I've been to see a maker of cut-out wooden teaching kits, who sells to schools from a catalogue. They want a wooden walking robot kit: a two-legged figure that walks forward, swings its arms, and stops by itself when a wall is ahead. Pupils of 8 to 11 build it with small hand tools, without soldering or wet glue, and should be able to follow the circuit by eye. A plug in the wrong place must do no harm.

They expect 3,000 a year. It is a cheap product, and cost comes before looks. They have no joinery or paint shop, and money for only a couple of small tools.

What it must do:
- Walk on a smooth, flat classroom floor at 70 mm/s or more without falling over.
- Work in daylit rooms, through dry and damp seasons.
- Go back into its storage tray when built: at most 260 mm tall, 240 mm long and 120 mm wide.
- Weigh less than 200 g, so that a fall from a desk does little damage.
- Run at 3.7 V, draw 1.5 W when walking, and last 1.5 hours on a charge from a 5 V USB supply.
- Keep its battery where a child can't take it out without a tool.

They stock a yellow 1:48 gear motor for other kits and want it used here, in whatever number we need. It measures 70 x 22.5 x 18.8 mm. Its output shaft sticks out on both sides, 36.8 mm long overall and 5.4 mm in diameter, with 3.6 mm across two flats. Two 3 mm fixing holes lie 17.5 mm apart, 20.6 mm from the shaft. At 3.7 V it turns at 115 rpm unloaded and stalls at 0.048 N m. The catalogue gives 0.078 N m stalled at 6 V, and whatever it drives must survive that.

**Design reasoning**

**Design decisions**

1. **One motor, two opposed cranks.** A second gear motor weighs about 30 g. On a robot that I estimate at 182 g, that makes 212 g, over the limit, and two motors would also need electronics to keep the legs in step. One motor with a crank on each shaft end, half a turn apart, does it mechanically. The price is that the robot can't steer, which nobody asked for. The motor hangs nose down, because its 70 mm length won't lie across a torso 43 mm deep.

2. **A 13 mm crank throw.** One foot must pass over the other.
   - Foot plate, rail and screw head stack up to 2.5 + 11.5 + 1.9 = 15.9 mm. The lift is twice the throw, so the throw must exceed 8 mm.
   - The whole weight on one level crank would ask 0.182 x 9.81 x 0.013 = 0.023 N m. That is an upper bound for the weight alone, because both feet touch the floor then. I take half the stall torque, 0.024 N m, as the working torque, which caps the throw at 13.4 mm before any friction.
   - At 13 mm the lift is 26 mm, and about 10 mm stays free over the screw heads when one foot is straight above the other.

3. **Slotted legs on a shoulder rod.** Each leg hangs on its crank pin and slides on a fixed 2 mm rod, 81 mm above the motor shaft. A swinging link at the top would also guide it, but adds a board, pins and collars on each side.
   - The rod's centre travels between 68 and 94 mm from the crank pin, in a slot from 66 to 107 mm.
   - The leg rocks atan(13/81) = 9° each way, so the foot swings 13 + 58.5 x sin 9° = 22 mm each way.

4. **Feet that reach under the body.** Feet that stop at the centre plane would leave the mass on their edge, with no margin on one foot. So each foot has a toe bar and a heel bar that end 15 mm past the centre plane.
   - The rails under them reach 14.25 mm past it. With the mass an estimated 100 mm up, the robot tips at atan(14.25/100) = 8°.
   - With both feet down they stand about 45 mm apart fore and aft. One 16 mm bar of each then lies in a 56 mm opening of the other.
   - A bar's end passes the other foot's side strip at 8 mm. Play and bending in the legs may use all of it.

5. **Cambered sole rails.** On one foot, leg and foot bend, and I estimate a 3.8° lean toward the lifted side. Sway of up to 6° on top would pass the 8° limit. Each rail is therefore 11.5 mm deep at its inner end and 8.5 mm at its outer end over 52 mm, which gives back atan(3/52) = 3.3°. The two tabs are 10 and 9 mm long, so a rail fits one way only.

6. **Side play for damp boards.** From the side plate outward, the shoulder rod carries a collar, five spacer discs, the leg, two collars, the arm and two collars. Leg and discs are 15 mm of board, which may swell 0.26 mm in a damp season. The leg has 0.2 mm on each face, 0.4 mm in all, set with a slip of 0.4 mm card.

7. **Arms from the same crank pins.** An 87 mm link runs from each crank pin to a 48 mm lever behind the shoulder. The arm rocks 34°. The claws carry nothing.

8. **Flat boards and one joint.** All the structure is 2.5 mm beech-faced MDF, which needs no paint. A tab with a 1.8 mm slit fills a slot, and a 2.3 x 8 mm screw bites into the slit. The tab stands 2.3 mm high in a 2.5 mm plate, so the screw head pulls the plate onto the tab's shoulders. There are no loose nuts in these joints and no glue. With the weight 28.85 mm inboard of the leg, bending at its pin hole is 1.79 x 28.85 / (15.7 x 2.5²/6) = 3 MPa.

9. **A stalled motor.** 0.078 N m at 13 mm is 6 N on a crank pin, square to the crank.
   - Crank pin, with the foot held: 6 x 1.45 / 0.785 = 11 MPa. With a hand held instead, the link loads it further out: 6 x 7.65 / 0.785 = 58 MPa.
   - Shoulder rod, with the foot held: 6 x 58.5 / (68 + 58.5) = 2.8 N at 17 mm from the side plate, 2.8 x 17 / 0.785 = 61 MPa. With a hand held instead: (6 + 6 x 48 / 66) x 25.85 / 0.785 = 341 MPa, which may bend soft steel. This rod is therefore of stainless spring steel wire, good for over 1000 MPa, though harder to cut.
   - Crank socket: about 7 MPa at the edges of the flats from the torque, and 6 x 12.65 / (4 x 4.1²/6) = 7 MPa more from the pin's overhang, or 10 MPa with a hand held.
   - Pin hole in the leg: 6 / (2 x 2.5) = 1.2 MPa.
   - Heat: a polyfuse is sure to trip only at about twice its rating, so a stalled motor may stay on and get hot enough to burn. A thermal cut-out stuck to the can, in the motor's black lead, opens at 60 °C, whatever the current. Bare metal burns a finger from about 65 °C at a one-second touch, and from about 55 °C over ten seconds. The gearbox covers most of the can, so the cut-out touches it on only 7.6 mm of its 21 mm length, stays cooler than the can and may open too late. It then needs a lower setting. The cut-out closes again as the can cools, so a jammed robot may start by itself until it is switched off. That isn't solved yet: it takes a type that holds itself open until then.

10. **A relay that only works at a wall.** A microcontroller would hide the logic. Here an infrared board looks through the chest and switches a relay in plain view on the deck. The motor runs through the normally closed contact. With the normally open one, the 0.12 A coil would draw current all the time: 0.7 Ah / 0.55 A = 1.3 h, too short. The price is that a robot with its sensor unplugged walks on. The emitter is pulsed, so room daylight shouldn't trip it. Sun from the side could still blind the receiver, so it wears a 20 mm black sleeve. That reaches 12.6 mm past the lens with a 4.9 mm bore, and shades it from light more than atan(4.9/12.6) = 21° off its axis.

11. **Cell and wiring.** 1.5 W for 1.5 h at 3.7 V is 0.61 Ah, so I take a protected 700 mAh 16340 cell. Two locking ties hold it low on the back plate, under the charger board and switch. Only their grip would stop it sliding out endways, so two end plates and a cover behind it are screwed on. The cover is 47 mm wide, which leaves 4 mm to the leg on each side, and the whole adds 5 g. Thirteen leads come in four ready-made sets: cell, switch, loom and motor. No lead crosses a moving joint. The charger's sockets have 3, 2 and 4 ways, so the cell's and the loom's plugs fit only their own. The sensor and relay plugs share one pin order, so they can be swapped.

**Making**

- **Boards:** laser-cut MDF, 23 plates and 10 spacer discs a kit. A router would leave round corners in the slots, and blanking would need fourteen dies.
- **Cranks:** moulded in polypropylene with 1° of draft, cored to a 2 mm web.
- **Collars:** moulded in LDPE, with a 1.8 mm bore that grips the 2 mm rods. Cranks and collars use up the money for tools.
- **Rods and pins:** 2 mm C10C steel wire, nickel plated, with 0.3 mm chamfers. The shoulder rod is of 2 mm stainless spring steel wire, 1.4310, and needs no plating. The crank pins are knurled where they sit in the crank.
- **Circuit boards:** FR4, soldered before packing. Their chips, resistors and fuses aren't drawn.
- **Bought:** gear motor, thermal cut-out, cell, switch, connectors and the boards' other components, 26 tapping screws, M3 bolts and locking nuts, ties, black sleeving and a foam pad. The cut-out is stuck to the motor and soldered into its lead before packing.

**Assembly and service**

1. Bolt the sensor to its shelf and the charger to the back plate. Fit the switch and tie on the cell, leaving it unplugged. Screw on the cell's end plates, then its cover.
2. Screw the rails under the feet, deep ends inward, then leg and brace onto each foot.
3. Pin the links to the arms and press the pins into the cranks.
4. Close the side plates round motor and shelf. Add deck, chest and back plate. Push the black sleeve onto the receiver through the chest's opening.
5. Stick down the relay board, plug in the loom and clamp the two motor leads.
6. Pass the shoulder rod through and screw on the cranks, opposed.
7. Wax the legs' slots and rubbing faces. Add discs, legs, arms and collars.
8. Plug in the cell and set the trimmer through the open back.

Charging needs no dismantling. Changing the cell means unscrewing its cover and cutting the ties.

**Check against the brief**

- **Walks without falling:** to be tested, on a full cell. The feet may brush, in which case their side strips must be narrower, and the crank-pin collars must be set closely.
- **70 mm/s:** to be tested. I estimate 70 mm a turn and 83 mm/s.
- **Motor torque:** missed at the upper end. Waxed, I estimate peaks of 0.021 to 0.026 N m against 0.024. The throw must come down to 12 mm or less (0.026 x 12/13 = 0.024), or the legs must rub less. Dry legs on a floor that grips come close to a stall.
- **Swings its arms:** met, 34°.
- **Stops at a wall in daylight:** to be tested. Direct sun from ahead blinds the sensor. The maker must say whether sunlit floors count; if they do, the sensor has to change. The receiver's sleeve shades it from sun at the side, and the test must show whether 20 mm is the right length.
- **Size:** met. It is about 230 mm tall over the wire loop (60 + 13 + 156, limit 260), about 200 mm long in mid stride (at most 160 + 45, limit 240) and 105 mm wide over the crank pins (2 x 52.4, limit 120).
- **Under 200 g:** to be tested, estimated at 182 g.
- **1.5 W at 3.7 V:** to be tested. I estimate an average of 0.38 to 0.43 A, or 1.4 to 1.6 W. The hardest part of a step takes more. 1.6 W would be over the limit, and less throw or friction must then bring it down.
- **1.5 hours:** to be tested. 0.7 / 0.43 = 1.6 h.
- **5 V USB charging:** to be tested, at 0.25 A. The charger's chip isn't chosen yet.
- **Battery needs a tool:** to be tested. The cover needs a screwdriver and the ties need cutters. The cover is open above and below, for the leads and the ties' heads, and a toy safety test may ask for it to be closed there too.
- **Built by pupils, without solder or wet glue:** to be tested with a class. The cranks can still be fitted in step by mistake, so the instructions must have pupils check them before the legs go on.
- **Circuit can be followed by eye:** to be tested with the same class.
- **Wrong plugs do no harm:** to be tested. The switch's narrow plug can enter the cell's socket, where it shorts the charger's output, though the cell then has no socket left. The charger's chip must therefore stand a lasting short at its output, and isn't in the model yet. Swapped motor leads only make it walk backward.
- **Damp seasons:** to be tested. 0.26 mm of swelling meets 0.4 mm of play.
- **Survives 0.078 N m:** to be tested. With the push square to the crank, the crank socket bears 14 MPa with a foot held and 17 MPa with a hand held, where polypropylene yields at about 30 MPa, and a held hand asks 341 MPa of a shoulder rod good for over 1000 MPa (decision 9), but forces rise near dead centre and must still be worked out there. A stall draws 0.85 to 0.95 A, close to where the 0.5 A polyfuse trips, so try that on a sample. If it doesn't trip, only the thermal cut-out stops the motor. The same sample must show that the cut-out opens before the can burns a finger, and stays closed on a long walk.
- **Cost:** not costed. The price of a kit at 3,000 a year must be worked out before release.

**Open points**

- Needed before release: the type of the charger's chip, which must stand a lasting short; the crank throw; the thermal cut-out's type and setting; the forces near dead centre; the price of a kit; and the maker's answer on direct sun.

design.py (build123d, millimetres) builds the pieces and their assembly, and ends with product, the parts list, where each made piece names the folder of its shop programs. Its other words: bodies: what moves as one, the first standing still; joins: how the copies of a body hold; joints: a tree, each at 0 in the pose drawn; holds_by: the pair that keeps a setting, or hand, or load; loops: pins that close a linkage; couples: gears, screws, belts and cables; cables: drawn only; order: each copy with the way it comes from, and how far; show: about six seconds of the product at work; along: threaded on before the wire is fixed; in_place: wound, tied or threaded where it sits; yearly: how many are made in a year; spec: the ratings, loads, sizes and flows of such a product; drives: what moves each axis; balances: it walks, flies, swims or balances; unit: two parts of one bought reducer or screw. Part 1 of 2:

FILE: design.py
"""Wooden walking robot kit: one gear motor, two slotted legs, two swinging arms, and an infrared stop."""
from math import acos, atan2, cos, degrees, pi, radians, sin, sqrt, tan

from build123d import *


# Torso sizes run from the motor shaft: x to the robot's left, y to its back, z up the torso.

# Board, and the tab joint: a screw bites into a slit down the tab, and its head laps the slot
T = 2.5
TAB_PLAY = 0.2
TAB_H = T - TAB_PLAY
TAB, LONG_TAB = 7.5, 10
SCREW_D, SCREW_L, SCREW_HEAD = 2.3, 8, 5.5
SLIT_W, SLIT_L = 1.8, 8.5
WIRE_D = 2
PIVOT_D = 2.3
# Side play on each face of a moving board: the builder pushes its collar home against a slip of 0.4 card. A damp season swells
# a leg and its spacers by 0.26, and a leg's collar on the shoulder rod may stand up to 0.8 further out without harm.
RUN = 0.2

# TT gear motor, 1:48
BOX_X, BOX_Y = 18.8, 22.5
BOX_NOSE, BOX_TOP, CRADLE_TOP = -11.2, 25.8, 38
BOLT_D, BOLT_HOLE, BOLT_L, BOLT_PITCH, BOLT_Z = 3, 3.2, 30, 17.5, 20.6
SHAFT_D, SHAFT_FLATS, SHAFT_L = 5.4, 3.6, 36.8
CAN_D, CAN_FLATS, CAN_L, CAP_L = 20, 15, 20, 5  # 130-size motor
CAN_TOP = BOX_TOP + CAN_L + CAP_L
HOOK_Z, HOOK_W, HOOK_H, STRAP_T, STRAP_EYE = 34.5, 5, 3, 1, 6
TAG_X, TAG_Y, TAG_H = 5.5, 5.5, 3.5
CUTOUT_W, CUTOUT_T, CUTOUT_L, CUTOUT_Z = 8, 4.5, 21, CRADLE_TOP + 0.2  # thermal cut-out on the can, with its heat pad
CASE_SCREWS, CASE_SEAT = [(-6, 23.4), (6, 23.4)], 6.5
MODULE = 0.5
PINION, CROWN, CROWN_PINION, BIG_WHEEL, WHEEL, SMALL_WHEEL = 8, 24, 9, 36, 30, 15  # teeth
AXLE_Z = MODULE * (WHEEL + SMALL_WHEEL) / 2
BOX_ROOM, AXLE_L = 16, 17.4
GEAR_FLOORS, GEAR_FACE, GEAR_GAP = (-4, -1.2, 2.8, 5.1), 1.8, 0.1  # crown, big, middle and output wheel along x
RATIO_MIDDLE = -WHEEL / SMALL_WHEEL
RATIO_BIG = -RATIO_MIDDLE * WHEEL / SMALL_WHEEL
RATIO_CROWN = -RATIO_BIG * BIG_WHEEL / CROWN_PINION
RATIO_ROTOR = RATIO_CROWN * CROWN / PINION

# Torso
SIDE_X = BOX_X / 2
TAB_X = SIDE_X + T / 2
SIDE_Y, TOP = 21.5, 105
TAB_Z = (31.5, 73)
SHOULDER = 81
NOTCH_W, NOTCH_Z = 22, 14
STRAP_WINDOW = [(16, 27.5, 39.5), (12.5, 39.5, 55)]  # width, from, to
CHEST_W, CHEST_BOTTOM, CHEST_R = 36, -7, 13
EYE_W, EYE_H, EYE_Z = 15, 6.5, 96.3
NECK_W, HEAD_W, HEAD_BOTTOM, HEAD_TOP = 6.5, 24, 111, 132.5
EAR_W, EAR_BOTTOM, EAR_TOP = 3.2, 121, 126.5
ANTENNA_X, ANTENNA_L, ANTENNA_W, ANTENNA_LEAN, ANTENNA_BALL = 6, 11.5, 3.2, 20, 5
BACK_BOTTOM, BACK_TOP = -12, 88
BACK_Y = SIDE_Y + T
DECK_W, DECK_FRONT, DECK_Y = 44, -16.5, 2.5
DECK_REAR = 32  # under the relay board's terminals
SHELF_L, SHELF_Z = 18, 92

# Crank, and the stack on each rod from the torso outward
THROW, CRANK_ANGLE = 13, 24
HUB_D, HUB_L, BOSS_D, WEB_T = 9.6, 4.4, 7.4, 2
CORE_D, CORE_L = (6.6, 4.8), 8
SOCKET_PLAY, PIN_FLOOR, DRAFT, LEAD_IN = 0.1, 2, 1, 0.3
GRIP_D, PIN_BORE = 1.8, 1.96  # the bores of collar and crank grip the 2 mm rods
KNURL_L = 6  # on the crank pin's buried end
COLLAR_D, COLLAR_L = 5, 3
SPACER_D, SPACERS = 12, 5
ROD_L, CRANK_PIN_L, LEVER_PIN_L = 95, 32, 18
CRANK_X = SHAFT_L / 2
SPACER_X = SIDE_X + T + COLLAR_L
LEG_X = SPACER_X + SPACERS * T + RUN
ARM_X = LEG_X + T + RUN + 2 * COLLAR_L + RUN
LINK_X = ARM_X - RUN - T
BOSS_L = LEG_X - RUN - CRANK_X
LEVER_PIN_X = ARM_X - (LEVER_PIN_L + RUN) / 2

# Leg and foot, from the crank pin
LEG_W, LEG_TOP, ANKLE = 18, 114.5, 46
GUIDE_FROM, GUIDE_TO = 66, 107  # the rod sweeps from 67 to 95
ANKLE_W, ANKLE_H, FLARE_W, FLARE_H = 30, 8.5, 25, 29
ANKLE_TAB, ANKLE_TAB_Y = 6.5, 11.75
BRACE_L, BRACE_H, BRACE_R = 16.5, 18, 6
BRACE_NOTCH_X, BRACE_NOTCH_W, BRACE_NOTCH_H = 6.5, 6, 5
BRACE_TAB_Z = BRACE_H - LONG_TAB / 2
FOOT_L, FOOT_OUT, BAR_W, TONGUE_IN = 160, 38.5, 16, 9
# A bar's end passes the other foot's strip at 8: yaw in the legs' play takes 6 of it, their roll and bending 2.
FOOT_IN, FOOT_GAP = 15, 8
STRIP_W = FOOT_OUT - FOOT_IN - FOOT_GAP
RAIL_L, RAIL_H, RAIL_PITCH = 52, 10, 33
CAMBER = 3  # a rail is this much deeper at its inner end, so that the robot stands upright on one foot once leg and foot have bent
RAIL_TABS = {-1: LONG_TAB, 1: 9}  # inner and outer: they differ so that a rail fits one way only
RAIL_X, RAIL_Y = (FOOT_OUT - FOOT_IN) / 2, (FOOT_L - BAR_W) / 2
SOLE = ANKLE + T + RAIL_H + CAMBER / 2

# Arm, from the shoulder rod, and its link
ARM_W, LEVER, ELBOW, UPPER_ARM_Y = 8.5, 48, 36.5, -1
WRIST, PALM, CLAW, CLAW_W, CLAW_GAP = 55, 58.5, 66, 15, 57
LINK_L, LINK_W, LINK_EYE = 87, 6, 10.5

# Electrics; places on a board run from its middle
PITCH, LEAD_D = 2.54, 1.3
POST, POST_GRIP, POST_L = 0.64, 0.62, 7.5  # a header's square pin, and the contact that squeezes it
HEADER_W, HEADER_BASE, HEADER_H, KEY_T = 5.8, 3.2, 11.4, 1  # KF2510: the plug's two ribs straddle the header's wall
PLUG_W, PLUG_T, PLUG_L = 8.1, 4.8, 13
ANGLED_REACH, ANGLED_Z = 1.5, 3.1  # from an angled header's holes to its base, and from the board to its pins
SENSOR_W, SENSOR_L, SENSOR_T, BOARD_BOLT_L = 17, 31, 1.2, 10
SENSOR_Z = SHELF_Z + T
SENSOR_DIODES = [(-3.3, -13.5), (3.3, -13.5)]  # receiver, emitter
SLEEVE_BORE, SLEEVE_WALL, SLEEVE_L = 4.9, 0.5, 20  # grips the 5 mm receiver
SENSOR_TRIMMER, SENSOR_BOLT, SENSOR_HEADER = (4, -9.3), (0, 6.5), (-3.7, 13.7)  # a driver reaches the trimmer past the plug
RELAY_BOARD_W, RELAY_BOARD_L, BOARD_T, RELAY_BOARD_Y = 22, 44, 1.6, 11
RELAY_AT, TERMINAL_AT, RELAY_HEADER, RELAY_LAMP = (-2.7, -5.6), (-2.7, 17.6), (-1.5, -15), (-8.7, -18.5)
RELAY_PINS = [(0, 0, 1.3), (6.05, 1.95, 1), (6.05, 14.15, 1.3), (-6, 14.2, 1.3), (-5.95, 1.95, 1)]  # SRD relay: x, y, hole
TERMINAL_PITCH, TERMINAL_Z = 5, 3.5
PAD_W, PAD_L, PAD_T = 15, 34, 5  # from behind the header's pins to under the terminals
RELAY_Z = TOP + T + PAD_T
CHARGER_L, CHARGER_W, CHARGER_T, CHARGER_Z = 32, 28, SENSOR_T, 50  # on one panel with the sensor board
CHARGER_Y = BACK_Y + CHARGER_T
CHARGER_BOLTS = [(5.5, 10), (-5.5, -10)]
JST_PH = {"pitch": 2, "ends": 3.9, "width": 4.5, "height": 6, "mated": 8, "off": 0.55, "hole": 0.75}
JST_XH = {"pitch": 2.5, "ends": 4.9, "width": 5.75, "height": 7, "mated": 9.8, "off": 0.55, "hole": 0.95}
JST_WALL, JST_FLOOR, JST_GRIP = 0.5, 1.8, 0.02
# Place, ways and series of the charger board's sockets; each stands 3 clear of a USB micro-B plug's 10.6 x 8.5 overmould
CELL_SOCKET, SWITCH_SOCKET, LOOM_SOCKET = ((-9.5, 11), 3, JST_PH), ((-11.5, 0), 2, JST_PH), ((7.5, -9.7), 4, JST_XH)
SOCKETS = [CELL_SOCKET, SWITCH_SOCKET, LOOM_SOCKET]
PIN_WINDOW, USB_WINDOW = 3.5, (9, 5)  # in the back plate, under the board's solder joints
CELL_D, CELL_L, CELL_Z = 16.5, 35.5, 14  # protected 16340 cell
CELL_Y = BACK_Y + CELL_D / 2
TIE_W, TIE_T, TIE_X = 2.5, 1, 5.5
CELL_ROOM, CELL_END_X = 18, CELL_L / 2 + 0.5  # from back plate to cover, and from the centre plane to an end plate
COVER_W, COVER_H = 47, 21  # 4 clear of each leg
SWITCH_W, SWITCH_H, SWITCH_DEPTH, SWITCH_TAG, SWITCH_Z, ROCK = 8.6, 13.4, 10, 2.5, TAB_Z[1], 10  # KCD11 rocker

CORNER = (Align.CENTER, Align.MIN)
STANDING = (Align.CENTER, Align.CENTER, Align.MIN)
HANGING = (Align.CENTER, Align.CENTER, Align.MAX)


# ---------------------------------------------------------------- laser-cut boards

def tab(length, slit=True):
    """Adds a tab on each current location, pointing along its +y, with the slit for its screw."""
    Rectangle(length, TAB_H, align=CORNER)
    if slit:
        with Locations((0, T - SLIT_L)):
            Rectangle(SLIT_W, SLIT_L, align=CORNER, mode=Mode.SUBTRACT)


def slot(length, rotation=0):
    """Cuts the slot for a tab on each current location."""
    Rectangle(length + TAB_PLAY, T + TAB_PLAY, rotation=rotation, mode=Mode.SUBTRACT)


def corners(sketch, *points):
    """The sketch's corners that lie nearest to these points."""
    return [sketch.vertices().sort_by_distance((*p, 0))[0] for p in points]


def both(*points):
    """These points and their mirror images across x = 0."""
    return [(side * x, y) for side in (-1, 1) for x, y in points]


def make_chest():
    with BuildPart() as chest:
        with BuildSketch() as outline:
            with Locations((0, CHEST_BOTTOM)):
                Rectangle(CHEST_W, TOP - CHEST_BOTTOM, align=CORNER)
            fillet(outline.vertices().group_by(Axis.Y)[0], CHEST_R)
            with Locations((0, TOP)):
                Rectangle(NECK_W, HEAD_BOTTOM - TOP, align=CORNER)
            with Locations((0, HEAD_BOTTOM)):
                Rectangle(HEAD_W, HEAD_TOP - HEAD_BOTTOM, align=CORNER)
            with Locations((0, EAR_BOTTOM)):
                Rectangle(HEAD_W + 2 * EAR_W, EAR_TOP - EAR_BOTTOM, align=CORNER)
            fillet(corners(outline, *both((HEAD_W / 2 + EAR_W, EAR_BOTTOM))), 3)
            fillet(corners(outline, *both((HEAD_W / 2 + EAR_W, EAR_TOP), (NECK_W / 2, TOP), (NECK_W / 2, HEAD_BOTTOM))), 1.5)
            for side in (-1, 1):
                with Locations(Location((side * ANTENNA_X, HEAD_TOP), -side * ANTENNA_LEAN)):
                    Rectangle(ANTENNA_W, 2 * ANTENNA_L)
                    with Locations((0, ANTENNA_L)):
                        Circle(ANTENNA_BALL / 2)
            with Locations((0, EYE_Z)):
                RectangleRounded(EYE_W, EYE_H, 0.8, mode=Mode.SUBTRACT)
            with Locations(*both(*[(TAB_X, z) for z in TAB_Z])):
                slot(TAB, 90)
        extrude(amount=T)
    return chest.part


def make_back_plate():
    with BuildPart() as back:
        with BuildSketch() as outline:
            with Locations((0, BACK_BOTTOM)):
                Rectangle(CHEST_W, BACK_TOP - BACK_BOTTOM, align=CORNER)
            fillet(outline.vertices(), 2)
            with Locations(*both(*[(TAB_X, z) for z in TAB_Z])):
                slot(TAB, 90)
            with Locations((0, SWITCH_Z)):  # KCD11 panel cut-out, which the switch's plug passes too
                Rectangle(SWITCH_W + TAB_PLAY, SWITCH_H + TAB_PLAY, mode=Mode.SUBTRACT)
            with Locations((0, CHARGER_Z)):  # for the charger board's bolts and solder joints
                with Locations(*[(x, -y) for x, y in CHARGER_BOLTS]):
                    Circle(BOLT_HOLE / 2, mode=Mode.SUBTRACT)
                RectangleRounded(*USB_WINDOW, 1, mode=Mode.SUBTRACT)
                for (x, y), ways, series in SOCKETS:
                    with Locations((x, -y)):
                        SlotCenterToCenter((ways - 1) * series["pitch"], PIN_WINDOW, mode=Mode.SUBTRACT)
            with Locations((0, CELL_Z)):  # wings for the cell's end plates
                RectangleRounded(COVER_W, COVER_H, 1)
                with Locations(*both((CELL_END_X + T / 2, 0))):
                    slot(TAB, 90)
            with Locations((0, CELL_Z)), GridLocations(2 * TIE_X, CELL_D + TIE_T, 2, 2):  # for the cell's ties
                Rectangle(TIE_W + 1, T, mode=Mode.SUBTRACT)
        extrude(amount=T)
    return back.part


def make_side_plate():
    with BuildPart() as side:
        with BuildSketch() as outline:
            Rectangle(2 * SIDE_Y, TOP, align=CORNER)
            fillet(outline.vertices().group_by(Axis.Y)[0], 2)
            Rectangle(NOTCH_W, NOTCH_Z, align=CORNER, mode=Mode.SUBTRACT)
            with Locations(*[Location((way * SIDE_Y, z), -90 * way) for way in (-1, 1) for z in TAB_Z], Location((DECK_Y, TOP))):
                tab(TAB)
            for width, low, high in STRAP_WINDOW:
                with Locations((0, low)):
                    Rectangle(width, high - low, align=CORNER, mode=Mode.SUBTRACT)
            with Locations((DECK_Y, SHELF_Z + T / 2)):
                slot(TAB)
            with Locations(*both((BOLT_PITCH / 2, BOLT_Z))):
                Circle(BOLT_HOLE / 2, mode=Mode.SUBTRACT)
            with Locations((0, SHOULDER)):
                Circle(PIVOT_D / 2, mode=Mode.SUBTRACT)
        extrude(amount=T)
    return side.part


def make_deck():
    with BuildPart() as deck:
        with BuildSketch():
            with Locations((0, DECK_FRONT - DECK_Y)):
                RectangleRounded(DECK_W, DECK_REAR - DECK_FRONT, 1, align=CORNER)
            with Locations(*both((TAB_X, 0))):
                slot(TAB, 90)
        extrude(amount=T)
    return deck.part


def make_sensor_shelf():
    with BuildPart() as shelf:
        with BuildSketch():
            Rectangle(BOX_X, SHELF_L)
            with Locations(*[Location((way * SIDE_X, 0), -90 * way) for way in (-1, 1)]):
                tab(TAB)
            with Locations((SENSOR_BOLT[0], SENSOR_BOLT[1] - DECK_Y)):  # for the sensor's bolt
                Circle(BOLT_HOLE / 2, mode=Mode.SUBTRACT)
        extrude(amount=T)
    return shelf.part


def make_cell_end():
    with BuildPart() as end:
        with BuildSketch():
            Rectangle(CELL_ROOM, COVER_H)
            with Locations(*[Location((way * CELL_ROOM / 2, 0), -90 * way) for way in (-1, 1)]):
                tab(TAB)
        extrude(amount=T)
    return end.part


def make_cell_cover():
    with BuildPart() as cover:
        with BuildSketch():
            RectangleRounded(COVER_W, COVER_H, 1)
            with Locations(*both((CELL_END_X + T / 2, 0))):
                slot(TAB, 90)
        extrude(amount=T)
    return cover.part


def make_leg():
    with BuildPart() as leg:
        with BuildSketch():
            step = ANKLE_H - ANKLE
            cove = (ANKLE_W - FLARE_W) / 2
            with BuildLine():
                Polyline((0, -ANKLE), (ANKLE_W / 2, -ANKLE), (ANKLE_W / 2, step))
                RadiusArc((ANKLE_W / 2, step), (FLARE_W / 2, step + cove), 2 * cove)
                RadiusArc((FLARE_W / 2, step + cove), (LEG_W / 2, FLARE_H - ANKLE), 60)
                Line((LEG_W / 2, FLARE_H - ANKLE), (LEG_W / 2, LEG_TOP - LEG_W / 2))
                RadiusArc((LEG_W / 2, LEG_TOP - LEG_W / 2), (0, LEG_TOP), -LEG_W / 2)
                mirror(about=Plane.YZ)
            make_face()
            with Locations(Location((0, -ANKLE), 180)):
                tab(TAB)
                with Locations(*both((ANKLE_TAB_Y, 0))):
                    tab(ANKLE_TAB)
            with Locations((0, BRACE_TAB_Z - ANKLE)):
                slot(LONG_TAB, 90)
            Circle(PIVOT_D / 2, mode=Mode.SUBTRACT)
            with Locations((0, (GUIDE_FROM + GUIDE_TO) / 2)):
                SlotOverall(GUIDE_TO - GUIDE_FROM, PIVOT_D, rotation=90, mode=Mode.SUBTRACT)
        extrude(amount=T)
    return leg.part


def make_ankle_brace():
    """From the corner between leg and foot; the leg stands on its +x side."""
    with BuildPart() as brace:
        with BuildSketch() as outline:
            Rectangle(BRACE_L, BRACE_H, align=(Align.MAX, Align.MIN))
            fillet(corners(outline, (-BRACE_L, BRACE_H)), BRACE_R)
            with Locations((-BRACE_NOTCH_X, BRACE_H)):
                Rectangle(BRACE_NOTCH_W, 2 * BRACE_NOTCH_H, mode=Mode.SUBTRACT)
            with Locations(Location((0, BRACE_TAB_Z), -90)):
                tab(LONG_TAB, slit=False)
            with Locations(Location((-BRACE_L / 2, 0), 180)):
                tab(TAB)
        extrude(amount=T)
    return brace.part


def make_foot():
    """The left foot, with x = 0 on the robot's centre plane; turned end for end it is the right one."""
    with BuildPart() as foot:
        with BuildSketch() as outline:
            outward = (Align.MAX, Align.CENTER)
            with Locations((FOOT_OUT, 0)):
                Rectangle(STRIP_W, FOOT_L, align=outward)
                Rectangle(FOOT_OUT + TONGUE_IN, BAR_W, align=outward)
                with Locations((0, -RAIL_Y), (0, RAIL_Y)):
                    Rectangle(FOOT_OUT + FOOT_IN, BAR_W, align=outward)
            fillet(outline.vertices().group_by(Axis.X)[0], 2)
            fillet(outline.vertices().group_by(Axis.X)[-1], 1)
            for end, length in RAIL_TABS.items():
                with Locations((RAIL_X + end * RAIL_PITCH / 2, 0)), GridLocations(0, 2 * RAIL_Y, 1, 2):
                    slot(length)
            with Locations((LEG_X - BRACE_L / 2, 0)):
                slot(TAB)
            with Locations((LEG_X + T / 2, 0)):
                slot(TAB, 90)
                with Locations((0, -ANKLE_TAB_Y), (0, ANKLE_TAB_Y)):
                    slot(ANKLE_TAB, 90)
        extrude(amount=T)
    return foot.part


def make_sole_rail():
    """Its inner end lies toward -x."""
    with BuildPart() as rail:
        with BuildSketch():
            half = RAIL_L / 2
            Polygon((-half, 0), (-half, -RAIL_H - CAMBER / 2), (half, -RAIL_H + CAMBER / 2), (half, 0), align=None)
            for end, length in RAIL_TABS.items():
                with Locations((end * RAIL_PITCH / 2, 0)):
                    tab(length)
        extrude(amount=T)
    return rail.part


def make_arm():
    """The lever points along +x, the forearm along -x."""
    with BuildPart() as arm:
        with BuildSketch() as outline:
            half = ARM_W / 2
            front, rear = UPPER_ARM_Y - half, UPPER_ARM_Y + half
            finger = [(-WRIST, half), (-PALM, CLAW_W / 2), (-CLAW, CLAW_W / 2), (-CLAW, CLAW_W / 2 - 1.2)]
            claw = [(x, y - ELBOW) for x, y in [*finger, (-CLAW_GAP, 0), *[(x, -y) for x, y in reversed(finger)]]]
            Polygon((LEVER + half, -half), (LEVER + half, half), (front, half), (front, half - ELBOW), *claw,
                    (rear, -half - ELBOW), (rear, -half), align=None)
            fillet(corners(outline, (LEVER + half, -half), (LEVER + half, half), (front, half - ELBOW), (rear, -half)), 2.5)
            fillet(corners(outline, (front, half), (rear, -half - ELBOW), (-CLAW_GAP, -ELBOW)), 1.5)
            with Locations((0, 0), (LEVER, 0)):
                Circle(PIVOT_D / 2, mode=Mode.SUBTRACT)
        extrude(amount=T)
    return arm.part


def make_link():
    with BuildPart() as link:
        with BuildSketch():
            Rectangle(LINK_L, LINK_W, align=(Align.MIN, Align.CENTER))
            with Locations((0, 0), (LINK_L, 0)):
                Circle(LINK_EYE / 2)
                Circle(PIVOT_D / 2, mode=Mode.SUBTRACT)
        extrude(amount=T)
    return link.part


def make_spacer():
    with BuildPart() as spacer:
        with BuildSketch():
            Circle(SPACER_D / 2)
            Circle(PIVOT_D / 2, mode=Mode.SUBTRACT)
        extrude(amount=T)
    return spacer.part


# ---------------------------------------------------------------- mouldings and rods

def two_flats(diameter, flats):
    """Adds a circle with two flats that run along x."""
    Circle(diameter / 2)
    Rectangle(diameter, flats, mode=Mode.INTERSECT)


def teardrop(big_d, small_d, length):
    """Two circles along x, joined by their tangents."""
    lean = (big_d - small_d) / 2 / length
    level = sqrt(1 - lean ** 2)
    big, small = (big_d / 2 * lean, big_d / 2 * level), (length + small_d / 2 * lean, small_d / 2 * level)
    with BuildSketch(mode=Mode.PRIVATE) as outline:
        with BuildLine():
            ThreePointArc(big, (-big_d / 2, 0), (big[0], -big[1]))
            Line((big[0], -big[1]), (small[0], -small[1]))
            ThreePointArc((small[0], -small[1]), (length + small_d / 2, 0), small)
            Line(small, big)
        make_face()
    return outline.sketch


def make_crank():
    """z = 0 lies on the end of the motor shaft; the pin stands at +x."""
    with BuildPart() as crank:
        extrude(teardrop(HUB_D, BOSS_D, THROW), amount=BOSS_L, taper=DRAFT)
        with BuildSketch():
            Circle(HUB_D / 2)
        extrude(amount=-HUB_L, taper=DRAFT)
        # cored out from the leg's side
        extrude(Pos(0, 0, BOSS_L) * teardrop(*CORE_D, CORE_L), amount=WEB_T - BOSS_L, taper=DRAFT, mode=Mode.SUBTRACT)
        fillet(crank.edges().filter_by_position(Axis.Z, WEB_T - 0.01, WEB_T + 0.01), 0.4)
        with BuildSketch():  # socket for the TT motor's shaft
            two_flats(SHAFT_D + SOCKET_PLAY, SHAFT_FLATS + SOCKET_PLAY)
        extrude(amount=-HUB_L, mode=Mode.SUBTRACT)
        with Locations((THROW, 0, PIN_FLOOR)):
            Cylinder(PIN_BORE / 2, BOSS_L, align=STANDING, mode=Mode.SUBTRACT)
        socket_mouth = crank.faces().sort_by(Axis.Z)[0].inner_wires()[0]
        pin_mouth = crank.faces().sort_by(Axis.Z)[-1].inner_wires().sort_by(Axis.X)[-1]
        chamfer(socket_mouth.edges() + pin_mouth.edges(), LEAD_IN)
        Cylinder((SCREW_D + 0.3) / 2, WEB_T, align=STANDING, mode=Mode.SUBTRACT)  # for the retaining screw
    return crank.part


def make_collar():
    with BuildPart() as collar:
        with BuildSketch(Plane.XZ) as section:
            with Locations((GRIP_D / 2, 0)):
                Rectangle((COLLAR_D - GRIP_D) / 2, COLLAR_L, align=(Align.MIN, Align.MIN))
            fillet(section.vertices().group_by(Axis.X)[-1], 0.5)
            chamfer(section.vertices().group_by(Axis.X)[0], LEAD_IN)
        revolve(axis=Axis.Z)
    return collar.part


def rod(length):
    with BuildPart() as wire:
        Cylinder(WIRE_D / 2, length, align=STANDING)
        chamfer(wire.edges().filter_by(GeomType.CIRCLE), LEAD_IN)
    return wire.part


def make_shoulder_rod():
    return rod(ROD_L)


def make_crank_pin():
    return rod(CRANK_PIN_L)


def make_lever_pin():
    return rod(LEVER_PIN_L)


# ---------------------------------------------------------------- circuit boards

def row(at, count, pitch=PITCH, upright=False):
    """The pins of a row that is centred on a point."""
    steps = [(k - (count - 1) / 2) * pitch for k in range(count)]
    return [(at[0], at[1] + s) if upright else (at[0] + s, at[1]) for s in steps]


def socket_pins(at, ways, series):
    return row(at, ways, series["pitch"])


def circuit_board(width, length, thickness, holes):
    with BuildPart() as board:
        with BuildSketch():
            RectangleRounded(width, length, 1)
            for diameter, places in holes:
                with Locations(*places):
                    Circle(diameter / 2, mode=Mode.SUBTRACT)
        extrude(amount=thickness)
    return board.part


def make_sensor_board():
    return circuit_board(SENSOR_W, SENSOR_L, SENSOR_T, [
        (0.9, [p for at in SENSOR_DIODES for p in row(at, 2)]), (1, row(SENSOR_TRIMMER, 3) + row(SENSOR_HEADER, 3)), (BOLT_HOLE, [SENSOR_BOLT])])


def make_relay_board():
    return circuit_board(RELAY_BOARD_W, RELAY_BOARD_L, BOARD_T, [
        *[(d, [(RELAY_AT[0] + x, RELAY_AT[1] + y)]) for x, y, d in RELAY_PINS],
        (1.3, row(TERMINAL_AT, 3, TERMINAL_PITCH)), (1.2, row(RELAY_HEADER, 3)), (0.9, row(RELAY_LAMP, 2, upright=True))])


def make_charger_board():
    return circuit_board(CHARGER_L, CHARGER_W, CHARGER_T, [
        *[(series["hole"], socket_pins(at, ways, series)) for at, ways, series in SOCKETS], (BOLT_HOLE, CHARGER_BOLTS)])


# ---------------------------------------------------------------- the bought gear motor
# Shells and wheels are built with z along the output shaft and y up the torso; the motor with z along its own axis.

def gearbox_shell(side):
    with BuildPart() as shell:
        with BuildSketch() as outline:
            with Locations((0, BOX_NOSE)):
                Rectangle(BOX_Y, BOX_TOP - BOX_NOSE, align=CORNER)
            fillet(outline.vertices().group_by(Axis.Y)[0], 4.5)
        extrude(amount=side * BOX_X / 2)
        with BuildSketch(), Locations((0, BOX_NOSE)):  # end lug
            RectangleRounded(5, 10.4, 0.8)
            with Locations((0, -2.6)):
                Circle(1.4, mode=Mode.SUBTRACT)
        extrude(amount=side * 1.3)
        with BuildSketch(Plane.XZ.offset(-BOX_TOP)):  # cradle for the can
            two_flats(BOX_Y - 0.1, BOX_X - 2 * STRAP_T)
            Rectangle(BOX_Y, BOX_X, align=(Align.CENTER, Align.MIN if side > 0 else Align.MAX), mode=Mode.INTERSECT)
        extrude(amount=BOX_TOP - CRADLE_TOP)
        with BuildSketch(Plane.XZ.offset(-BOX_TOP)):
            two_flats(CAN_D, CAN_FLATS)
        extrude(amount=BOX_TOP - CRADLE_TOP, mode=Mode.SUBTRACT)
        with Locations((0, HOOK_Z, side * BOX_X / 2)):  # hook for the strap
            Box(HOOK_W, HOOK_H, 3)
        with BuildSketch() as room:
            with Locations((0, BOX_NOSE + 1.2)):
                Rectangle(BOX_Y - 2.4, BOLT_Z - 2.1 - BOX_NOSE - 1.2, align=CORNER)
            fillet(room.vertices().group_by(Axis.Y)[0], 3.3)
            Rectangle(8, BOX_TOP - 1.6, align=CORNER)
        extrude(amount=side * BOX_ROOM / 2, mode=Mode.SUBTRACT)
        with Locations((0, BOX_TOP, 0)):
            Cylinder(3.05, 4, rotation=(90, 0, 0), mode=Mode.SUBTRACT)
        if side < 0:  # bosses that space the wheels
            with Locations((0, 0, -BOX_ROOM / 2)):
                Cylinder(4, BOX_ROOM / 2 + GEAR_FLOORS[1] - GEAR_GAP, align=STANDING)
            with Locations((0, AXLE_Z, -BOX_ROOM / 2)):
                Cylinder(1.8, BOX_ROOM / 2 + GEAR_FLOORS[0] - GEAR_GAP, align=STANDING)
        else:  # locating pip
            with Locations((0, AXLE_Z, BOX_X / 2)):
                Cylinder(2, 2, align=STANDING)
        Cylinder((SHAFT_D + 0.1) / 2, BOX_X, mode=Mode.SUBTRACT)
        with Locations((0, AXLE_Z)):
            Cylinder(WIRE_D / 2, AXLE_L, mode=Mode.SUBTRACT)
        with Locations(*both((BOLT_PITCH / 2, BOLT_Z))):
            Cylinder((BOLT_D + 0.1) / 2, BOX_X, mode=Mode.SUBTRACT)
        with Locations(*CASE_SCREWS):
            Cylinder(0.85, 2 * CASE_SEAT, mode=Mode.SUBTRACT)
            with Locations((0, 0, CASE_SEAT)):
                Cylinder(1.7, 3, align=STANDING, mode=Mode.SUBTRACT)
        with Locations(*[(x, BOX_NOSE + 2.4, -BOX_X / 2) for x in (-8.6, 8.6)]):  # ejector marks
            Cylinder(0.6, 1, mode=Mode.SUBTRACT)
    return shell.part


def make_gearbox_right_shell():
    return gearbox_shell(-1)


def make_gearbox_left_shell():
    return gearbox_shell(1)


def make_gearbox_screw():
    with BuildPart() as screw:
        Cylinder(1.6, 1.3, align=STANDING)
        Cylinder(0.85, 12, align=HANGING)
    return screw.part


def make_gear_axle():
    with BuildPart() as axle:
        Cylinder(WIRE_D / 2, AXLE_L)
    return axle.part


def teeth(count, low, high, phase):
    """Adds involute teeth from z = low to high, the first one pointing at the angle phase."""
    pitch_r = MODULE * count / 2
    base_r = pitch_r * cos(radians(20))
    involute = lambda r: tan(a := acos(min(base_r / r, 1))) - a
    half = lambda r: (pi * MODULE / 2 - 0.16) / (2 * pitch_r) + involute(pitch_r) - involute(r)
    radii = [pitch_r - 1.25 * MODULE, pitch_r, pitch_r + 0.9 * MODULE]
    flanks = [(r, -half(r)) for r in radii] + [(r, half(r)) for r in reversed(radii)]
    turns = [radians(phase) + 2 * pi * k / count for k in range(count)]
    with BuildSketch(Plane.XY.offset(low)) as outline:
        Polygon(*[(r * cos(turn + a), r * sin(turn + a)) for turn in turns for r, a in flanks], align=None)
    extrude(outline.sketch, amount=high - low)


def make_crown_gear():
    with BuildPart() as gear:
        web = 1.3
        with Locations((0, 0, GEAR_FLOORS[0])):
            Cylinder(6.7, web, align=STANDING)
        with BuildSketch(Plane.XY.offset(GEAR_FLOORS[0] + web)), PolarLocations(MODULE * CROWN / 2 + 0.15, CROWN, 90 + 180 / CROWN):
            Rectangle(1, 0.45)
        extrude(amount=1.05, taper=8)
        teeth(CROWN_PINION, GEAR_FLOORS[0] + web, GEAR_FLOORS[2] - GEAR_GAP, -90)
        Hole(WIRE_D / 2 + 0.05)
    return gear.part


def make_big_gear():
    with BuildPart() as gear:
        teeth(BIG_WHEEL, GEAR_FLOORS[1], GEAR_FLOORS[1] + GEAR_FACE, 90 + 180 / BIG_WHEEL)
        teeth(SMALL_WHEEL, GEAR_FLOORS[1] + GEAR_FACE, GEAR_FLOORS[3] - GEAR_GAP, 90 + 180 / SMALL_WHEEL)
        Hole(SHAFT_D / 2 + 0.05)
    return gear.part


def make_middle_gear():
    with BuildPart() as gear:
        teeth(WHEEL, GEAR_FLOORS[2], GEAR_FLOORS[2] + GEAR_FACE, -90)
        teeth(SMALL_WHEEL, GEAR_FLOORS[2] + GEAR_FACE, BOX_ROOM / 2 - GEAR_GAP, -90)
        Hole(WIRE_D / 2 + 0.05)
    return gear.part


def make_output_shaft():
    with BuildPart() as shaft:
        Cylinder(SHAFT_D / 2, SHAFT_L)
        with Locations(*[(0, y * (SHAFT_FLATS / 2 + 1), z * SHAFT_L / 2) for y in (-1, 1) for z in (-1, 1)]):
            Box(SHAFT_D, 2, SHAFT_L - BOX_X - 1, mode=Mode.SUBTRACT)
        teeth(WHEEL, GEAR_FLOORS[3], BOX_ROOM / 2 - GEAR_GAP, 90 + 180 / WHEEL + CRANK_ANGLE)
        with Locations((0, 0, -SHAFT_L / 2), (0, 0, SHAFT_L / 2)):
            Cylinder(SLIT_W / 2, 14, mode=Mode.SUBTRACT)
    return shaft.part


def make_motor_can():
    with BuildPart() as can:
        with BuildSketch():
            two_flats(CAN_D, CAN_FLATS)
        extrude(amount=CAN_L)
        Cylinder(3, 1.6, align=HANGING)
        Hole(WIRE_D / 2 + 0.03)
        with Locations((0, 0, 0.6)):  # room inside the magnets
            Cylinder(6.6, CAN_L, align=STANDING, mode=Mode.SUBTRACT)
    return can.part


def make_motor_cap():
    with BuildPart() as cap:
        with BuildSketch():
            two_flats(CAN_D, CAN_FLATS)
        extrude(amount=CAP_L)
        Cylinder(5, CAP_L + 2, align=STANDING)
        Hole(WIRE_D / 2 + 0.03)
        with Locations(*[(x, -TAG_X, CAP_L) for x in (-TAG_Y, TAG_Y)]):  # brush tags
            Box(2, 0.4, TAG_H, align=STANDING)
    return cap.part


def make_motor_rotor():
    with BuildPart() as rotor:
        teeth(PINION, -9.5, -4.5, 90)
        with Locations((0, 0, -4.5)):
            Cylinder(WIRE_D / 2, CAN_L + CAP_L + 7, align=STANDING)
        with Locations((0, 0, 0.7)):  # commutator and thrust bush
            Cylinder(2, CAN_L - 0.8, align=STANDING)
        with BuildSketch(Plane.XY.offset(3)):  # three-pole armature
            Circle(6.3)
            with PolarLocations(6, 3):
                Circle(2, mode=Mode.SUBTRACT)
        extrude(amount=12)
    return rotor.part


def make_motor_strap():
    """Built in the torso's axes."""
    with BuildPart() as strap:
        with BuildSketch(Plane.XZ) as bow:
            with Locations((0, HOOK_Z - 5)):
                Rectangle(BOX_X, CAN_TOP + STRAP_T - HOOK_Z + 5, align=CORNER)
            fillet(bow.vertices().group_by(Axis.Y)[-1], 2)
            Rectangle(BOX_X - 2 * STRAP_T, CAN_TOP, align=CORNER, mode=Mode.SUBTRACT)
        extrude(amount=6.5, both=True)
        with BuildSketch(Plane.YZ):
            waist = [(5, HOOK_Z - 5), (5, HOOK_Z + 4), (4, HOOK_Z + 7), (4, CAN_TOP + STRAP_T)]
            Polygon(*waist, *[(-y, z) for y, z in reversed(waist)], align=None)
            with Locations((0, HOOK_Z - HOOK_H / 2)):
                Rectangle(HOOK_W, STRAP_EYE, align=CORNER, mode=Mode.SUBTRACT)
        extrude(amount=BOX_X, both=True, mode=Mode.INTERSECT)
        with Locations((0, 0, CAN_TOP)):  # ring round the rear bearing
            Cylinder(6.3, STRAP_T, align=STANDING)
            Cylinder(5, STRAP_T, align=STANDING, mode=Mode.SUBTRACT)
    return strap.part


def make_thermal_cutout():
    """Built in the torso's axes; its heat pad follows the can."""
    with BuildPart() as cutout:
        with Locations((0, -CAN_D / 2 - CUTOUT_T, CUTOUT_Z)):
            Box(CUTOUT_W, CUTOUT_T + 1, CUTOUT_L, align=(Align.CENTER, Align.MIN, Align.MIN))
        Cylinder(CAN_D / 2, CAN_TOP + 20, align=STANDING, mode=Mode.SUBTRACT)
    return cutout.part


# ---------------------------------------------------------------- bought fastenings

def cross_recess(top, width):
    with Locations((0, 0, top)):
        for turn in (0, 90):
            Box(width, 0.6, 1, rotation=(0, 0, turn), align=HANGING, mode=Mode.SUBTRACT)


def make_screw():
    """Washer-head tapping screw."""
    with BuildPart() as screw:
        with BuildSketch(Plane.XZ):
            with BuildLine():
                Polyline((0.9, 1.9), (0, 1.9), (0, -SCREW_L), (0.3, -SCREW_L), (SCREW_D / 2, 1.3 - SCREW_L), (SCREW_D / 2, 0),
                         (SCREW_HEAD / 2, 0), (SCREW_HEAD / 2, 0.5), (2, 0.6))
                RadiusArc((2, 0.6), (0.9, 1.9), -1.5)
            make_face()
        revolve(axis=Axis.Z)
        cross_recess(1.9, 2.4)
    return screw.part


def pan_head_bolt(length):
    with BuildPart() as bolt:
        Cylinder(2.8, 2.4, align=STANDING)
        fillet(bolt.edges().group_by(Axis.Z)[-1], 1.3)
        Cylinder(BOLT_D / 2, length, align=HANGING)
        cross_recess(2.4, 3)
    return bolt.part


def make_motor_bolt():
    return pan_head_bolt(BOLT_L)


def make_sensor_bolt():
    return pan_head_bolt(BOARD_BOLT_L)


def make_charger_bolt():
    return pan_head_bolt(BOARD_BOLT_L)


def make_nut():
    """With a nylon insert, against the shaking of the walk."""
    with BuildPart() as nut:
        with BuildSketch():
            RegularPolygon(2.75, 6, major_radius=False)
        extrude(amount=2.4)
        Cylinder(2.6, 4, align=STANDING)
        fillet(nut.edges().group_by(Axis.Z)[-1], 0.4)
        Hole(BOLT_D / 2)
    return nut.part


def make_cell_tie():
    """Round the cell's axis z; the back plate lies toward -x."""
    with BuildPart() as tie:
        with BuildSketch():
            for grow, mode in ((TIE_T, Mode.ADD), (0, Mode.SUBTRACT)):
                Circle(CELL_D / 2 + grow, mode=mode)
                Rectangle(CELL_D / 2 + T + grow, CELL_D + 2 * grow, align=(Align.MAX, Align.CENTER), mode=mode)
        extrude(amount=TIE_W / 2, both=True)
        with Locations((0, -CELL_D / 2 - 2.2, 0)):
            Box(4.5, 3.5, 4.5)
    return tie.part


def make_foam_pad():
    with BuildPart() as pad:
        Box(PAD_W, PAD_L, PAD_T, align=STANDING)
    return pad.part


# ---------------------------------------------------------------- bought electrics; z = 0 lies on the board or panel

def legs(places, diameter, length=3):
    with Locations(*places):
        Cylinder(diameter / 2, length, align=HANGING)


def make_relay():
    with BuildPart() as relay:
        with Locations((0, 8.2)):
            Box(15.5, 19, 15.5, align=STANDING)
        fillet(relay.edges().group_by(Axis.Z)[-1] + relay.edges().filter_by(Axis.Z), 0.4)
        for x, y, hole in RELAY_PINS:
            legs([(x, y)], hole - 0.2, 3.5)
    return relay.part


def make_terminal_block():
    """The wires enter from +y."""
    with BuildPart() as block:
        with BuildSketch(Plane.YZ):
            Polygon((-3.8, 0), (3.8, 0), (3.8, 6.5), (2.6, 10), (-2.6, 10), (-3.8, 7.5), align=None)
        extrude(amount=1.5 * TERMINAL_PITCH, both=True)
        with Locations(*row((0, 0), 3, TERMINAL_PITCH)):
            with Locations((0, 0, 8)):
                Cylinder(1.8, 2, align=STANDING, mode=Mode.SUBTRACT)
                Box(0.7, 3.4, 1.2, mode=Mode.SUBTRACT)
            with Locations((0, 3, TERMINAL_Z)):
                Box(3, 4, 3, mode=Mode.SUBTRACT)
        legs(row((0, 0), 3, TERMINAL_PITCH), 1.1, 3.5)
    return block.part


def header_body():
    """Adds a KF2510 header's base, pins and wall; the wall stands toward -y."""
    Box(3 * PITCH, HEADER_W, HEADER_BASE, align=STANDING)
    with Locations(*row((0, 0), 3)):
        Box(POST, POST, HEADER_BASE + POST_L, align=STANDING)
    with Locations((0, (KEY_T - HEADER_W) / 2)):
        Box(2 * PITCH, KEY_T, HEADER_H, align=STANDING)


def make_header():
    with BuildPart() as header:
        header_body()
        legs(row((0, 0), 3), 0.9)
    return header.part


def make_angled_header():
    """Its pins point along +y, and its wall lies on top."""
    with BuildPart() as header:
        with Locations(Location((0, ANGLED_REACH, ANGLED_Z), (-90, 0, 0))):
            header_body()
        with Locations((0, ANGLED_REACH)):
            Box(3 * PITCH, HEADER_BASE, ANGLED_Z, align=(Align.CENTER, Align.MIN, Align.MIN))
        with Locations((0, 0, ANGLED_Z)):
            with Locations(*row((0, -POST / 2), 3)):
                Box(POST, ANGLED_REACH + POST, POST, align=(Align.CENTER, Align.MIN, Align.CENTER))
            legs(row((0, 0), 3), 0.9, ANGLED_Z + 2.7)
    return header.part


def make_plug():
    """KF2510 housing; turned round or one pin over, it strikes the header's wall."""
    face = KEY_T + 0.1 - HEADER_W / 2
    with BuildPart() as plug:
        with Locations((0, face)):
            Box(PLUG_W, PLUG_T, PLUG_L, align=(Align.CENTER, Align.MIN, Align.MIN))
        with Locations(*both(((PLUG_W - KEY_T) / 2, face))):  # polarising ribs
            Box(KEY_T, KEY_T, POST_L, align=(Align.CENTER, Align.MAX, Align.MIN))
        with Locations(*row((0, 0), 3)):
            Box(POST_GRIP, POST_GRIP, POST_L + 1, align=STANDING, mode=Mode.SUBTRACT)
            with Locations((0, face + PLUG_T, 7)):  # windows of the contacts' latches
                Box(1.4, 0.8, 3, mode=Mode.SUBTRACT)
    return plug.part


def lamp_body(diameter, height):
    """Adds a leaded diode's body, standing on the current plane."""
    Cylinder(diameter / 2 + 0.4, 1, align=STANDING)
    Cylinder(diameter / 2, height - diameter / 2, align=STANDING)
    with Locations((0, 0, height - diameter / 2)):
        Sphere(diameter / 2, arc_size1=0, align=(Align.CENTER, Align.CENTER, Align.MIN))


def make_lamp():
    with BuildPart() as lamp:
        with Locations((0, 0, 2)):
            lamp_body(3, 5.3)
            legs(row((0, 0), 2, upright=True), 0.7, 5)
    return lamp.part


def make_infrared_diode():
    """Lies ahead of the board's edge on bent leads, and looks along -y."""
    rise, reach = EYE_Z - SENSOR_Z - SENSOR_T, 6.8
    with BuildPart() as diode:
        with Locations(Location((0, -reach, rise), (90, 0, 0))):
            lamp_body(5, 8.6)
        with Locations((0, 0, rise)):
            with Locations(*row((0, 0), 2)):
                Box(0.5, reach, 0.5, align=(Align.CENTER, Align.MAX, Align.CENTER))
            legs(row((0, 0), 2), 0.7, 3.3)
    return diode.part


def make_receiver_sleeve():
    with BuildPart() as sleeve:
        Cylinder(SLEEVE_BORE / 2 + SLEEVE_WALL, SLEEVE_L, align=STANDING)
        Cylinder(SLEEVE_BORE / 2, 3 * SLEEVE_L, mode=Mode.SUBTRACT)
    return sleeve.part


def make_trimmer():
    """Set from +y, through the open back of the torso."""
    with BuildPart() as trimmer:
        Box(7, 4.6, 7, align=STANDING)
        with Locations(Location((0, 2.3, 4.2), (-90, 0, 0))):
            Cylinder(1.8, 0.3, align=STANDING)
            cross_recess(0.3, 2.6)
        legs(row((0, 0), 3), 0.8, 2.7)
    return trimmer.part


def make_usb_socket():
    """USB micro-B, upright, so that its plug comes from behind and stays clear of the links."""
    with BuildPart() as socket:
        with BuildSketch():
            Polygon((-2.9, -1.25), (2.9, -1.25), (3.75, -0.35), (3.75, 1.25), (-3.75, 1.25), (-3.75, -0.35), align=None)
        extrude(amount=5)
        with BuildSketch(Plane.XY.offset(5)):
            Polygon((-2.7, -0.95), (2.7, -0.95), (3.45, -0.15), (3.45, 0.9), (-3.45, 0.9), (-3.45, -0.15), align=None)
            with Locations((0, 0.3)):
                Rectangle(5, 0.6, mode=Mode.SUBTRACT)
        extrude(amount=-3.6, mode=Mode.SUBTRACT)
    return socket.part


def jst_socket(ways, series):
    """A shrouded JST header; its pins are cropped under the board."""
    span, width, height = (ways - 1) * series["pitch"], series["width"], series["height"]
    with BuildPart() as socket:
        with Locations((0, -series["off"])):
            Box(span + series["ends"], width, height, align=STANDING)
            with Locations((0, 0, JST_FLOOR)):
                Box(span + series["ends"] - 2 * JST_WALL, width - 2 * JST_WALL, height, align=STANDING, mode=Mode.SUBTRACT)
                with Locations((0, width / 2)):  # keyway
                    Box(span + 0.2, 2, height, align=STANDING, mode=Mode.SUBTRACT)
        legs(socket_pins((0, 0), ways, series), series["hole"] - 0.15, CHARGER_T + 1)
    return socket.part


def jst_plug(ways, series):
    """A JST housing, as it sits in its header."""
    span, width, height = (ways - 1) * series["pitch"], series["width"], series["mated"] - JST_FLOOR
    with BuildPart() as plug:
        with Locations((0, -series["off"], JST_FLOOR)):
            Box(span + series["ends"] - 2 * JST_WALL + JST_GRIP, width - 2 * JST_WALL + JST_GRIP, height, align=STANDING)
            Box(span, width / 2, height, align=(Align.CENTER, Align.MIN, Align.MIN))  # key
            with Locations((0, 0, height)):
                Box(span + series["ends"] - 0.1, width, 1, align=HANGING)
    return plug.part


def make_cell_socket():
    return jst_socket(*CELL_SOCKET[1:])


def make_cell_plug():
    return jst_plug(*CELL_SOCKET[1:])


def make_switch_socket():
    return jst_socket(*SWITCH_SOCKET[1:])


def make_switch_plug():
    return jst_plug(*SWITCH_SOCKET[1:])


def make_loom_socket():
    return jst_socket(*LOOM_SOCKET[1:])


def make_loom_plug():
    return jst_plug(*LOOM_SOCKET[1:])


def make_cell():
    with BuildPart() as cell:
        Cylinder(CELL_D / 2, CELL_L)
        fillet(cell.edges().filter_by(GeomType.CIRCLE), 0.8)
        with Locations((0, 0, -CELL_L / 2), (0, 0, CELL_L / 2)):  # rim of the sleeve
            Cylinder(CELL_D / 2 - 2, 0.6, mode=Mode.SUBTRACT)
            Cylinder(2.5, 0.6)
    return cell.part


def make_switch():
    with BuildPart() as switch:
        Box(SWITCH_W + 1.8, SWITCH_H + 1.8, 1.5, align=STANDING)
        Box(SWITCH_W, SWITCH_H, SWITCH_DEPTH, align=HANGING)
        with BuildSketch(Plane.YZ):  # barbs that snap behind the panel
            Polygon(*[(SWITCH_H / 2 + y, -T - z) for y, z in ((0, 0), (0.6, 0), (0, 4))], align=None)
            mirror(about=Plane.YZ)
        extrude(amount=2, both=True)
        with Locations(*[(0, way * (SWITCH_H / 2 - 1.1), -1) for way in (-1, 1)]):  # gaps that let the barbs' arms give
            Box(SWITCH_W, 0.8, 8, align=HANGING, mode=Mode.SUBTRACT)
        with Locations((0, 0, -3)):
            Box(6.6, 9.4, 5, align=STANDING, mode=Mode.SUBTRACT)
        Cylinder(0.65, SWITCH_W - 0.8, rotation=(0, 90, 0), mode=Mode.SUBTRACT)
        with Locations(*[(0, y, -SWITCH_DEPTH) for y in (-SWITCH_TAG, SWITCH_TAG)]):
            Box(3.6, 0.5, 5, align=HANGING)
    return switch.part


def make_switch_rocker():
    with BuildPart() as rocker:
        with BuildSketch(Plane.YZ):
            Polygon((-4.2, -2.25), (4.2, -2.25), (4, 3.4), (0, 2.6), (-4, 3.4), align=None)
        extrude(amount=3.2, both=True)
        Cylinder(0.6, SWITCH_W - 1, rotation=(0, 90, 0))
    return rocker.part



def crank_pin(side):
    return Vector(0, side * THROW * cos(radians(CRANK_ANGLE)), -side * THROW * sin(radians(CRANK_ANGLE)))


def leg_frame(side):
    """On the crank pin, with z toward the shoulder rod and +x outward."""
    pin = crank_pin(side)
    return Location(pin, (degrees(atan2(pin.Y, SHOULDER - pin.Z)), 0, 0)) * Rot(Z=90 - 90 * side)


def arm_frame(side):
    """On the shoulder rod, with y along the lever."""
    down = crank_pin(side) - Vector(0, 0, SHOULDER)
    spread = acos((down.length ** 2 + LEVER ** 2 - LINK_L ** 2) / (2 * down.length * LEVER))
    return Location((0, 0, SHOULDER), (degrees(atan2(down.Z, down.Y) + spread), 0, 0))


def lever_pin(side):
    return (arm_frame(side) * Pos(0, LEVER, 0)).position


def link_frame(side):
    up = lever_pin(side) - crank_pin(side)
    return Location(crank_pin(side), (degrees(atan2(up.Z, up.Y)), 0, 0))


def across(side, x, length=T):
    """Places a piece that is built along z from 0 to length, so that it begins x out from the centre plane."""
    return Pos(x if side > 0 else -x - length, 0, 0) * Plane.YZ.location


def facing(way, x, y, z):
    """Places a screw or nut with its +z along way."""
    return Plane((x, y, z), z_dir=way).location

HEEL = (leg_frame(-1) * Pos(0, -RAIL_Y - T / 2, -SOLE)).position
TOE = (leg_frame(1) * Pos(0, -RAIL_Y - T / 2, -SOLE)).position
LEAN = Rot(X=-degrees(atan2(HEEL.Z - TOE.Z, HEEL.Y - TOE.Y)))
TORSO = Pos(0, 0, -(LEAN * Pos(TOE)).position.Z) * LEAN

SIDES = (-1, 1)
X, Y, Z = Vector(1, 0, 0), Vector(0, 1, 0), Vector(0, 0, 1)
SIDEWAYS, FRONTAL = Plane.YZ.location, Plane.XZ.location
REARWARD = Rot(X=-90)
LEG = {side: TORSO * leg_frame(side) for side in SIDES}
ARM = {side: TORSO * arm_frame(side) for side in SIDES}
LINK = {side: TORSO * link_frame(side) for side in SIDES}
CRANK = {side: TORSO * Plane(X * side * CRANK_X, x_dir=crank_pin(side), z_dir=X * side).location for side in SIDES}
GEARBOX = TORSO * SIDEWAYS
MOTOR = TORSO * Pos(0, 0, BOX_TOP) * Rot(Z=90)
SENSOR = TORSO * Pos(0, 0, SENSOR_Z + SENSOR_T)
RELAY = TORSO * Pos(0, RELAY_BOARD_Y, RELAY_Z + BOARD_T)
CHARGER = TORSO * Pos(0, CHARGER_Y, CHARGER_Z) * REARWARD
SWITCH = TORSO * Pos(0, BACK_Y, SWITCH_Z) * REARWARD
SHOULDER_COLLARS = [SIDE_X + T, LEG_X + T + RUN, LEG_X + T + RUN + COLLAR_L, ARM_X + T + RUN, ARM_X + T + RUN + COLLAR_L]
PIN_COLLARS = [LEG_X + T + RUN, LINK_X + T + RUN]
LEVER_COLLARS = [LINK_X - RUN - COLLAR_L, ARM_X + T + RUN]
RAIL_SCREWS = [(RAIL_X + way * RAIL_PITCH / 2, end * RAIL_Y) for end in (-1, 1) for way in (-1, 1)]
ANKLE_SCREWS = [LEG_X + T / 2, LEG_X - BRACE_L / 2]

if __name__ == "__main__":
    screw, collar, spacer, plug = make_screw(), make_collar(), make_spacer(), make_plug()
    side_plate, leg, brace, foot, rail = make_side_plate(), make_leg(), make_ankle_brace(), make_foot(), make_sole_rail()
    arm, link, crank, diode = make_arm(), make_link(), make_crank(), make_infrared_diode()
    assembly = Compound(children=[
        TORSO * Pos(0, -SIDE_Y, 0) * FRONTAL * make_chest(),  # Chest-1
        TORSO * Pos(0, BACK_Y, 0) * FRONTAL * make_back_plate(),  # Back plate-1
        *[TORSO * across(s, SIDE_X) * side_plate for s in SIDES],  # Side plate
        TORSO * Pos(0, DECK_Y, TOP) * make_deck(),  # Deck-1
        TORSO * Pos(0, DECK_Y, SHELF_Z) * make_sensor_shelf(),  # Sensor shelf-1
        *[TORSO * Pos(0, BACK_Y + CELL_ROOM / 2, CELL_Z) * across(s, CELL_END_X) * make_cell_end() for s in SIDES],  # Cell end
        TORSO * Pos(0, BACK_Y + CELL_ROOM + T, CELL_Z) * FRONTAL * make_cell_cover(),  # Cell cover-1
        *[LEG[s] * across(1, LEG_X) * leg for s in SIDES],  # Leg
        *[LEG[s] * Pos(LEG_X, T / 2, -ANKLE) * FRONTAL * brace for s in SIDES],  # Ankle brace
        *[LEG[s] * Pos(0, 0, -ANKLE - T) * foot for s in SIDES],  # Foot
        *[LEG[s] * Pos(RAIL_X, y + T / 2, -ANKLE - T) * FRONTAL * rail for s in SIDES for y in (-RAIL_Y, RAIL_Y)],  # Sole rail
        *[ARM[s] * across(s, ARM_X) * arm for s in SIDES],  # Arm
        *[LINK[s] * across(s, LINK_X) * link for s in SIDES],  # Link
        *[CRANK[s] * crank for s in SIDES],  # Crank
        *[CRANK[s] * Pos(THROW, 0, PIN_FLOOR) * make_crank_pin() for s in SIDES],  # Crank pin
        TORSO * Pos(-ROD_L / 2, 0, SHOULDER) * SIDEWAYS * make_shoulder_rod(),  # Shoulder rod-1
        *[TORSO * Pos(lever_pin(s)) * across(s, LEVER_PIN_X, LEVER_PIN_L) * make_lever_pin() for s in SIDES],  # Lever pin
        *[TORSO * Pos(0, 0, SHOULDER) * across(s, SPACER_X + k * T) * spacer for s in SIDES for k in range(SPACERS)],  # Spacer
        *[TORSO * Pos(0, 0, SHOULDER) * across(s, x, COLLAR_L) * collar for s in SIDES for x in SHOULDER_COLLARS],  # Collar
        *[TORSO * Pos(crank_pin(s)) * across(s, x, COLLAR_L) * collar for s in SIDES for x in PIN_COLLARS],  # Collar
        *[TORSO * Pos(lever_pin(s)) * across(s, x, COLLAR_L) * collar for s in SIDES for x in LEVER_COLLARS],  # Collar
        *[TORSO * facing(-Y, s * TAB_X, -BACK_Y, z) * screw for s, z in zip(SIDES, TAB_Z)],  # Screw
        *[TORSO * facing(Y, -s * TAB_X, BACK_Y, z) * screw for s, z in zip(SIDES, TAB_Z)],  # Screw
        *[TORSO * facing(Z, s * TAB_X, DECK_Y, TOP + T) * screw for s in SIDES],  # Screw
        *[TORSO * facing(X * s, s * (SIDE_X + T), DECK_Y, SHELF_Z + T / 2) * screw for s in SIDES],  # Screw
        *[CRANK[s] * Pos(0, 0, WEB_T) * screw for s in SIDES],  # Screw
        *[LEG[s] * facing(Z, x, y, -ANKLE) * screw for s in SIDES for x, y in RAIL_SCREWS],  # Screw
        *[LEG[s] * facing(-Z, x, 0, -ANKLE - T) * screw for s in SIDES for x in ANKLE_SCREWS],  # Screw
        *[TORSO * facing(-Y, s * (CELL_END_X + T / 2), SIDE_Y, CELL_Z) * screw for s in SIDES],  # Screw
        *[TORSO * facing(Y, s * (CELL_END_X + T / 2), BACK_Y + CELL_ROOM + T, CELL_Z) * screw for s in SIDES],  # Screw
        *[TORSO * facing(-X, -SIDE_X - T, s * BOLT_PITCH / 2, BOLT_Z) * make_motor_bolt() for s in SIDES],  # Motor bolt
        *[TORSO * facing(X, SIDE_X + T, s * BOLT_PITCH / 2, BOLT_Z) * make_nut() for s in SIDES],  # Nut
        SENSOR * Pos(SENSOR_BOLT) * make_sensor_bolt(),  # Sensor bolt-1
        TORSO * facing(-Z, *SENSOR_BOLT, SHELF_Z) * make_nut(),  # Nut-3
        *[CHARGER * Pos(at) * make_charger_bolt() for at in CHARGER_BOLTS],  # Charger bolt
        *[TORSO * facing(-Y, x, SIDE_Y, CHARGER_Z - y) * make_nut() for x, y in CHARGER_BOLTS],  # Nut
        GEARBOX * make_gearbox_right_shell(),  # Gearbox right shell-1
        GEARBOX * make_gearbox_left_shell(),  # Gearbox left shell-1
        *[GEARBOX * Pos(y, z, CASE_SEAT) * make_gearbox_screw() for y, z in CASE_SCREWS],  # Gearbox screw
        GEARBOX * Pos(0, AXLE_Z) * make_gear_axle(),  # Gear axle-1
        GEARBOX * Pos(0, AXLE_Z) * make_crown_gear(),  # Crown gear-1
        GEARBOX * make_big_gear(),  # Big gear-1
        GEARBOX * Pos(0, AXLE_Z) * make_middle_gear(),  # Middle gear-1
        GEARBOX * Rot(Z=-CRANK_ANGLE) * make_output_shaft(),  # Output shaft-1
        MOTOR * make_motor_can(),  # Motor can-1
        MOTOR * Pos(0, 0, CAN_L) * make_motor_cap(),  # Motor cap-1
        MOTOR * make_motor_rotor(),  # Motor rotor-1
        TORSO * make_motor_strap(),  # Motor strap-1
        TORSO * make_thermal_cutout(),  # Thermal cutout-1
        SENSOR * Pos(0, 0, -SENSOR_T) * make_sensor_board(),  # Sensor board-1
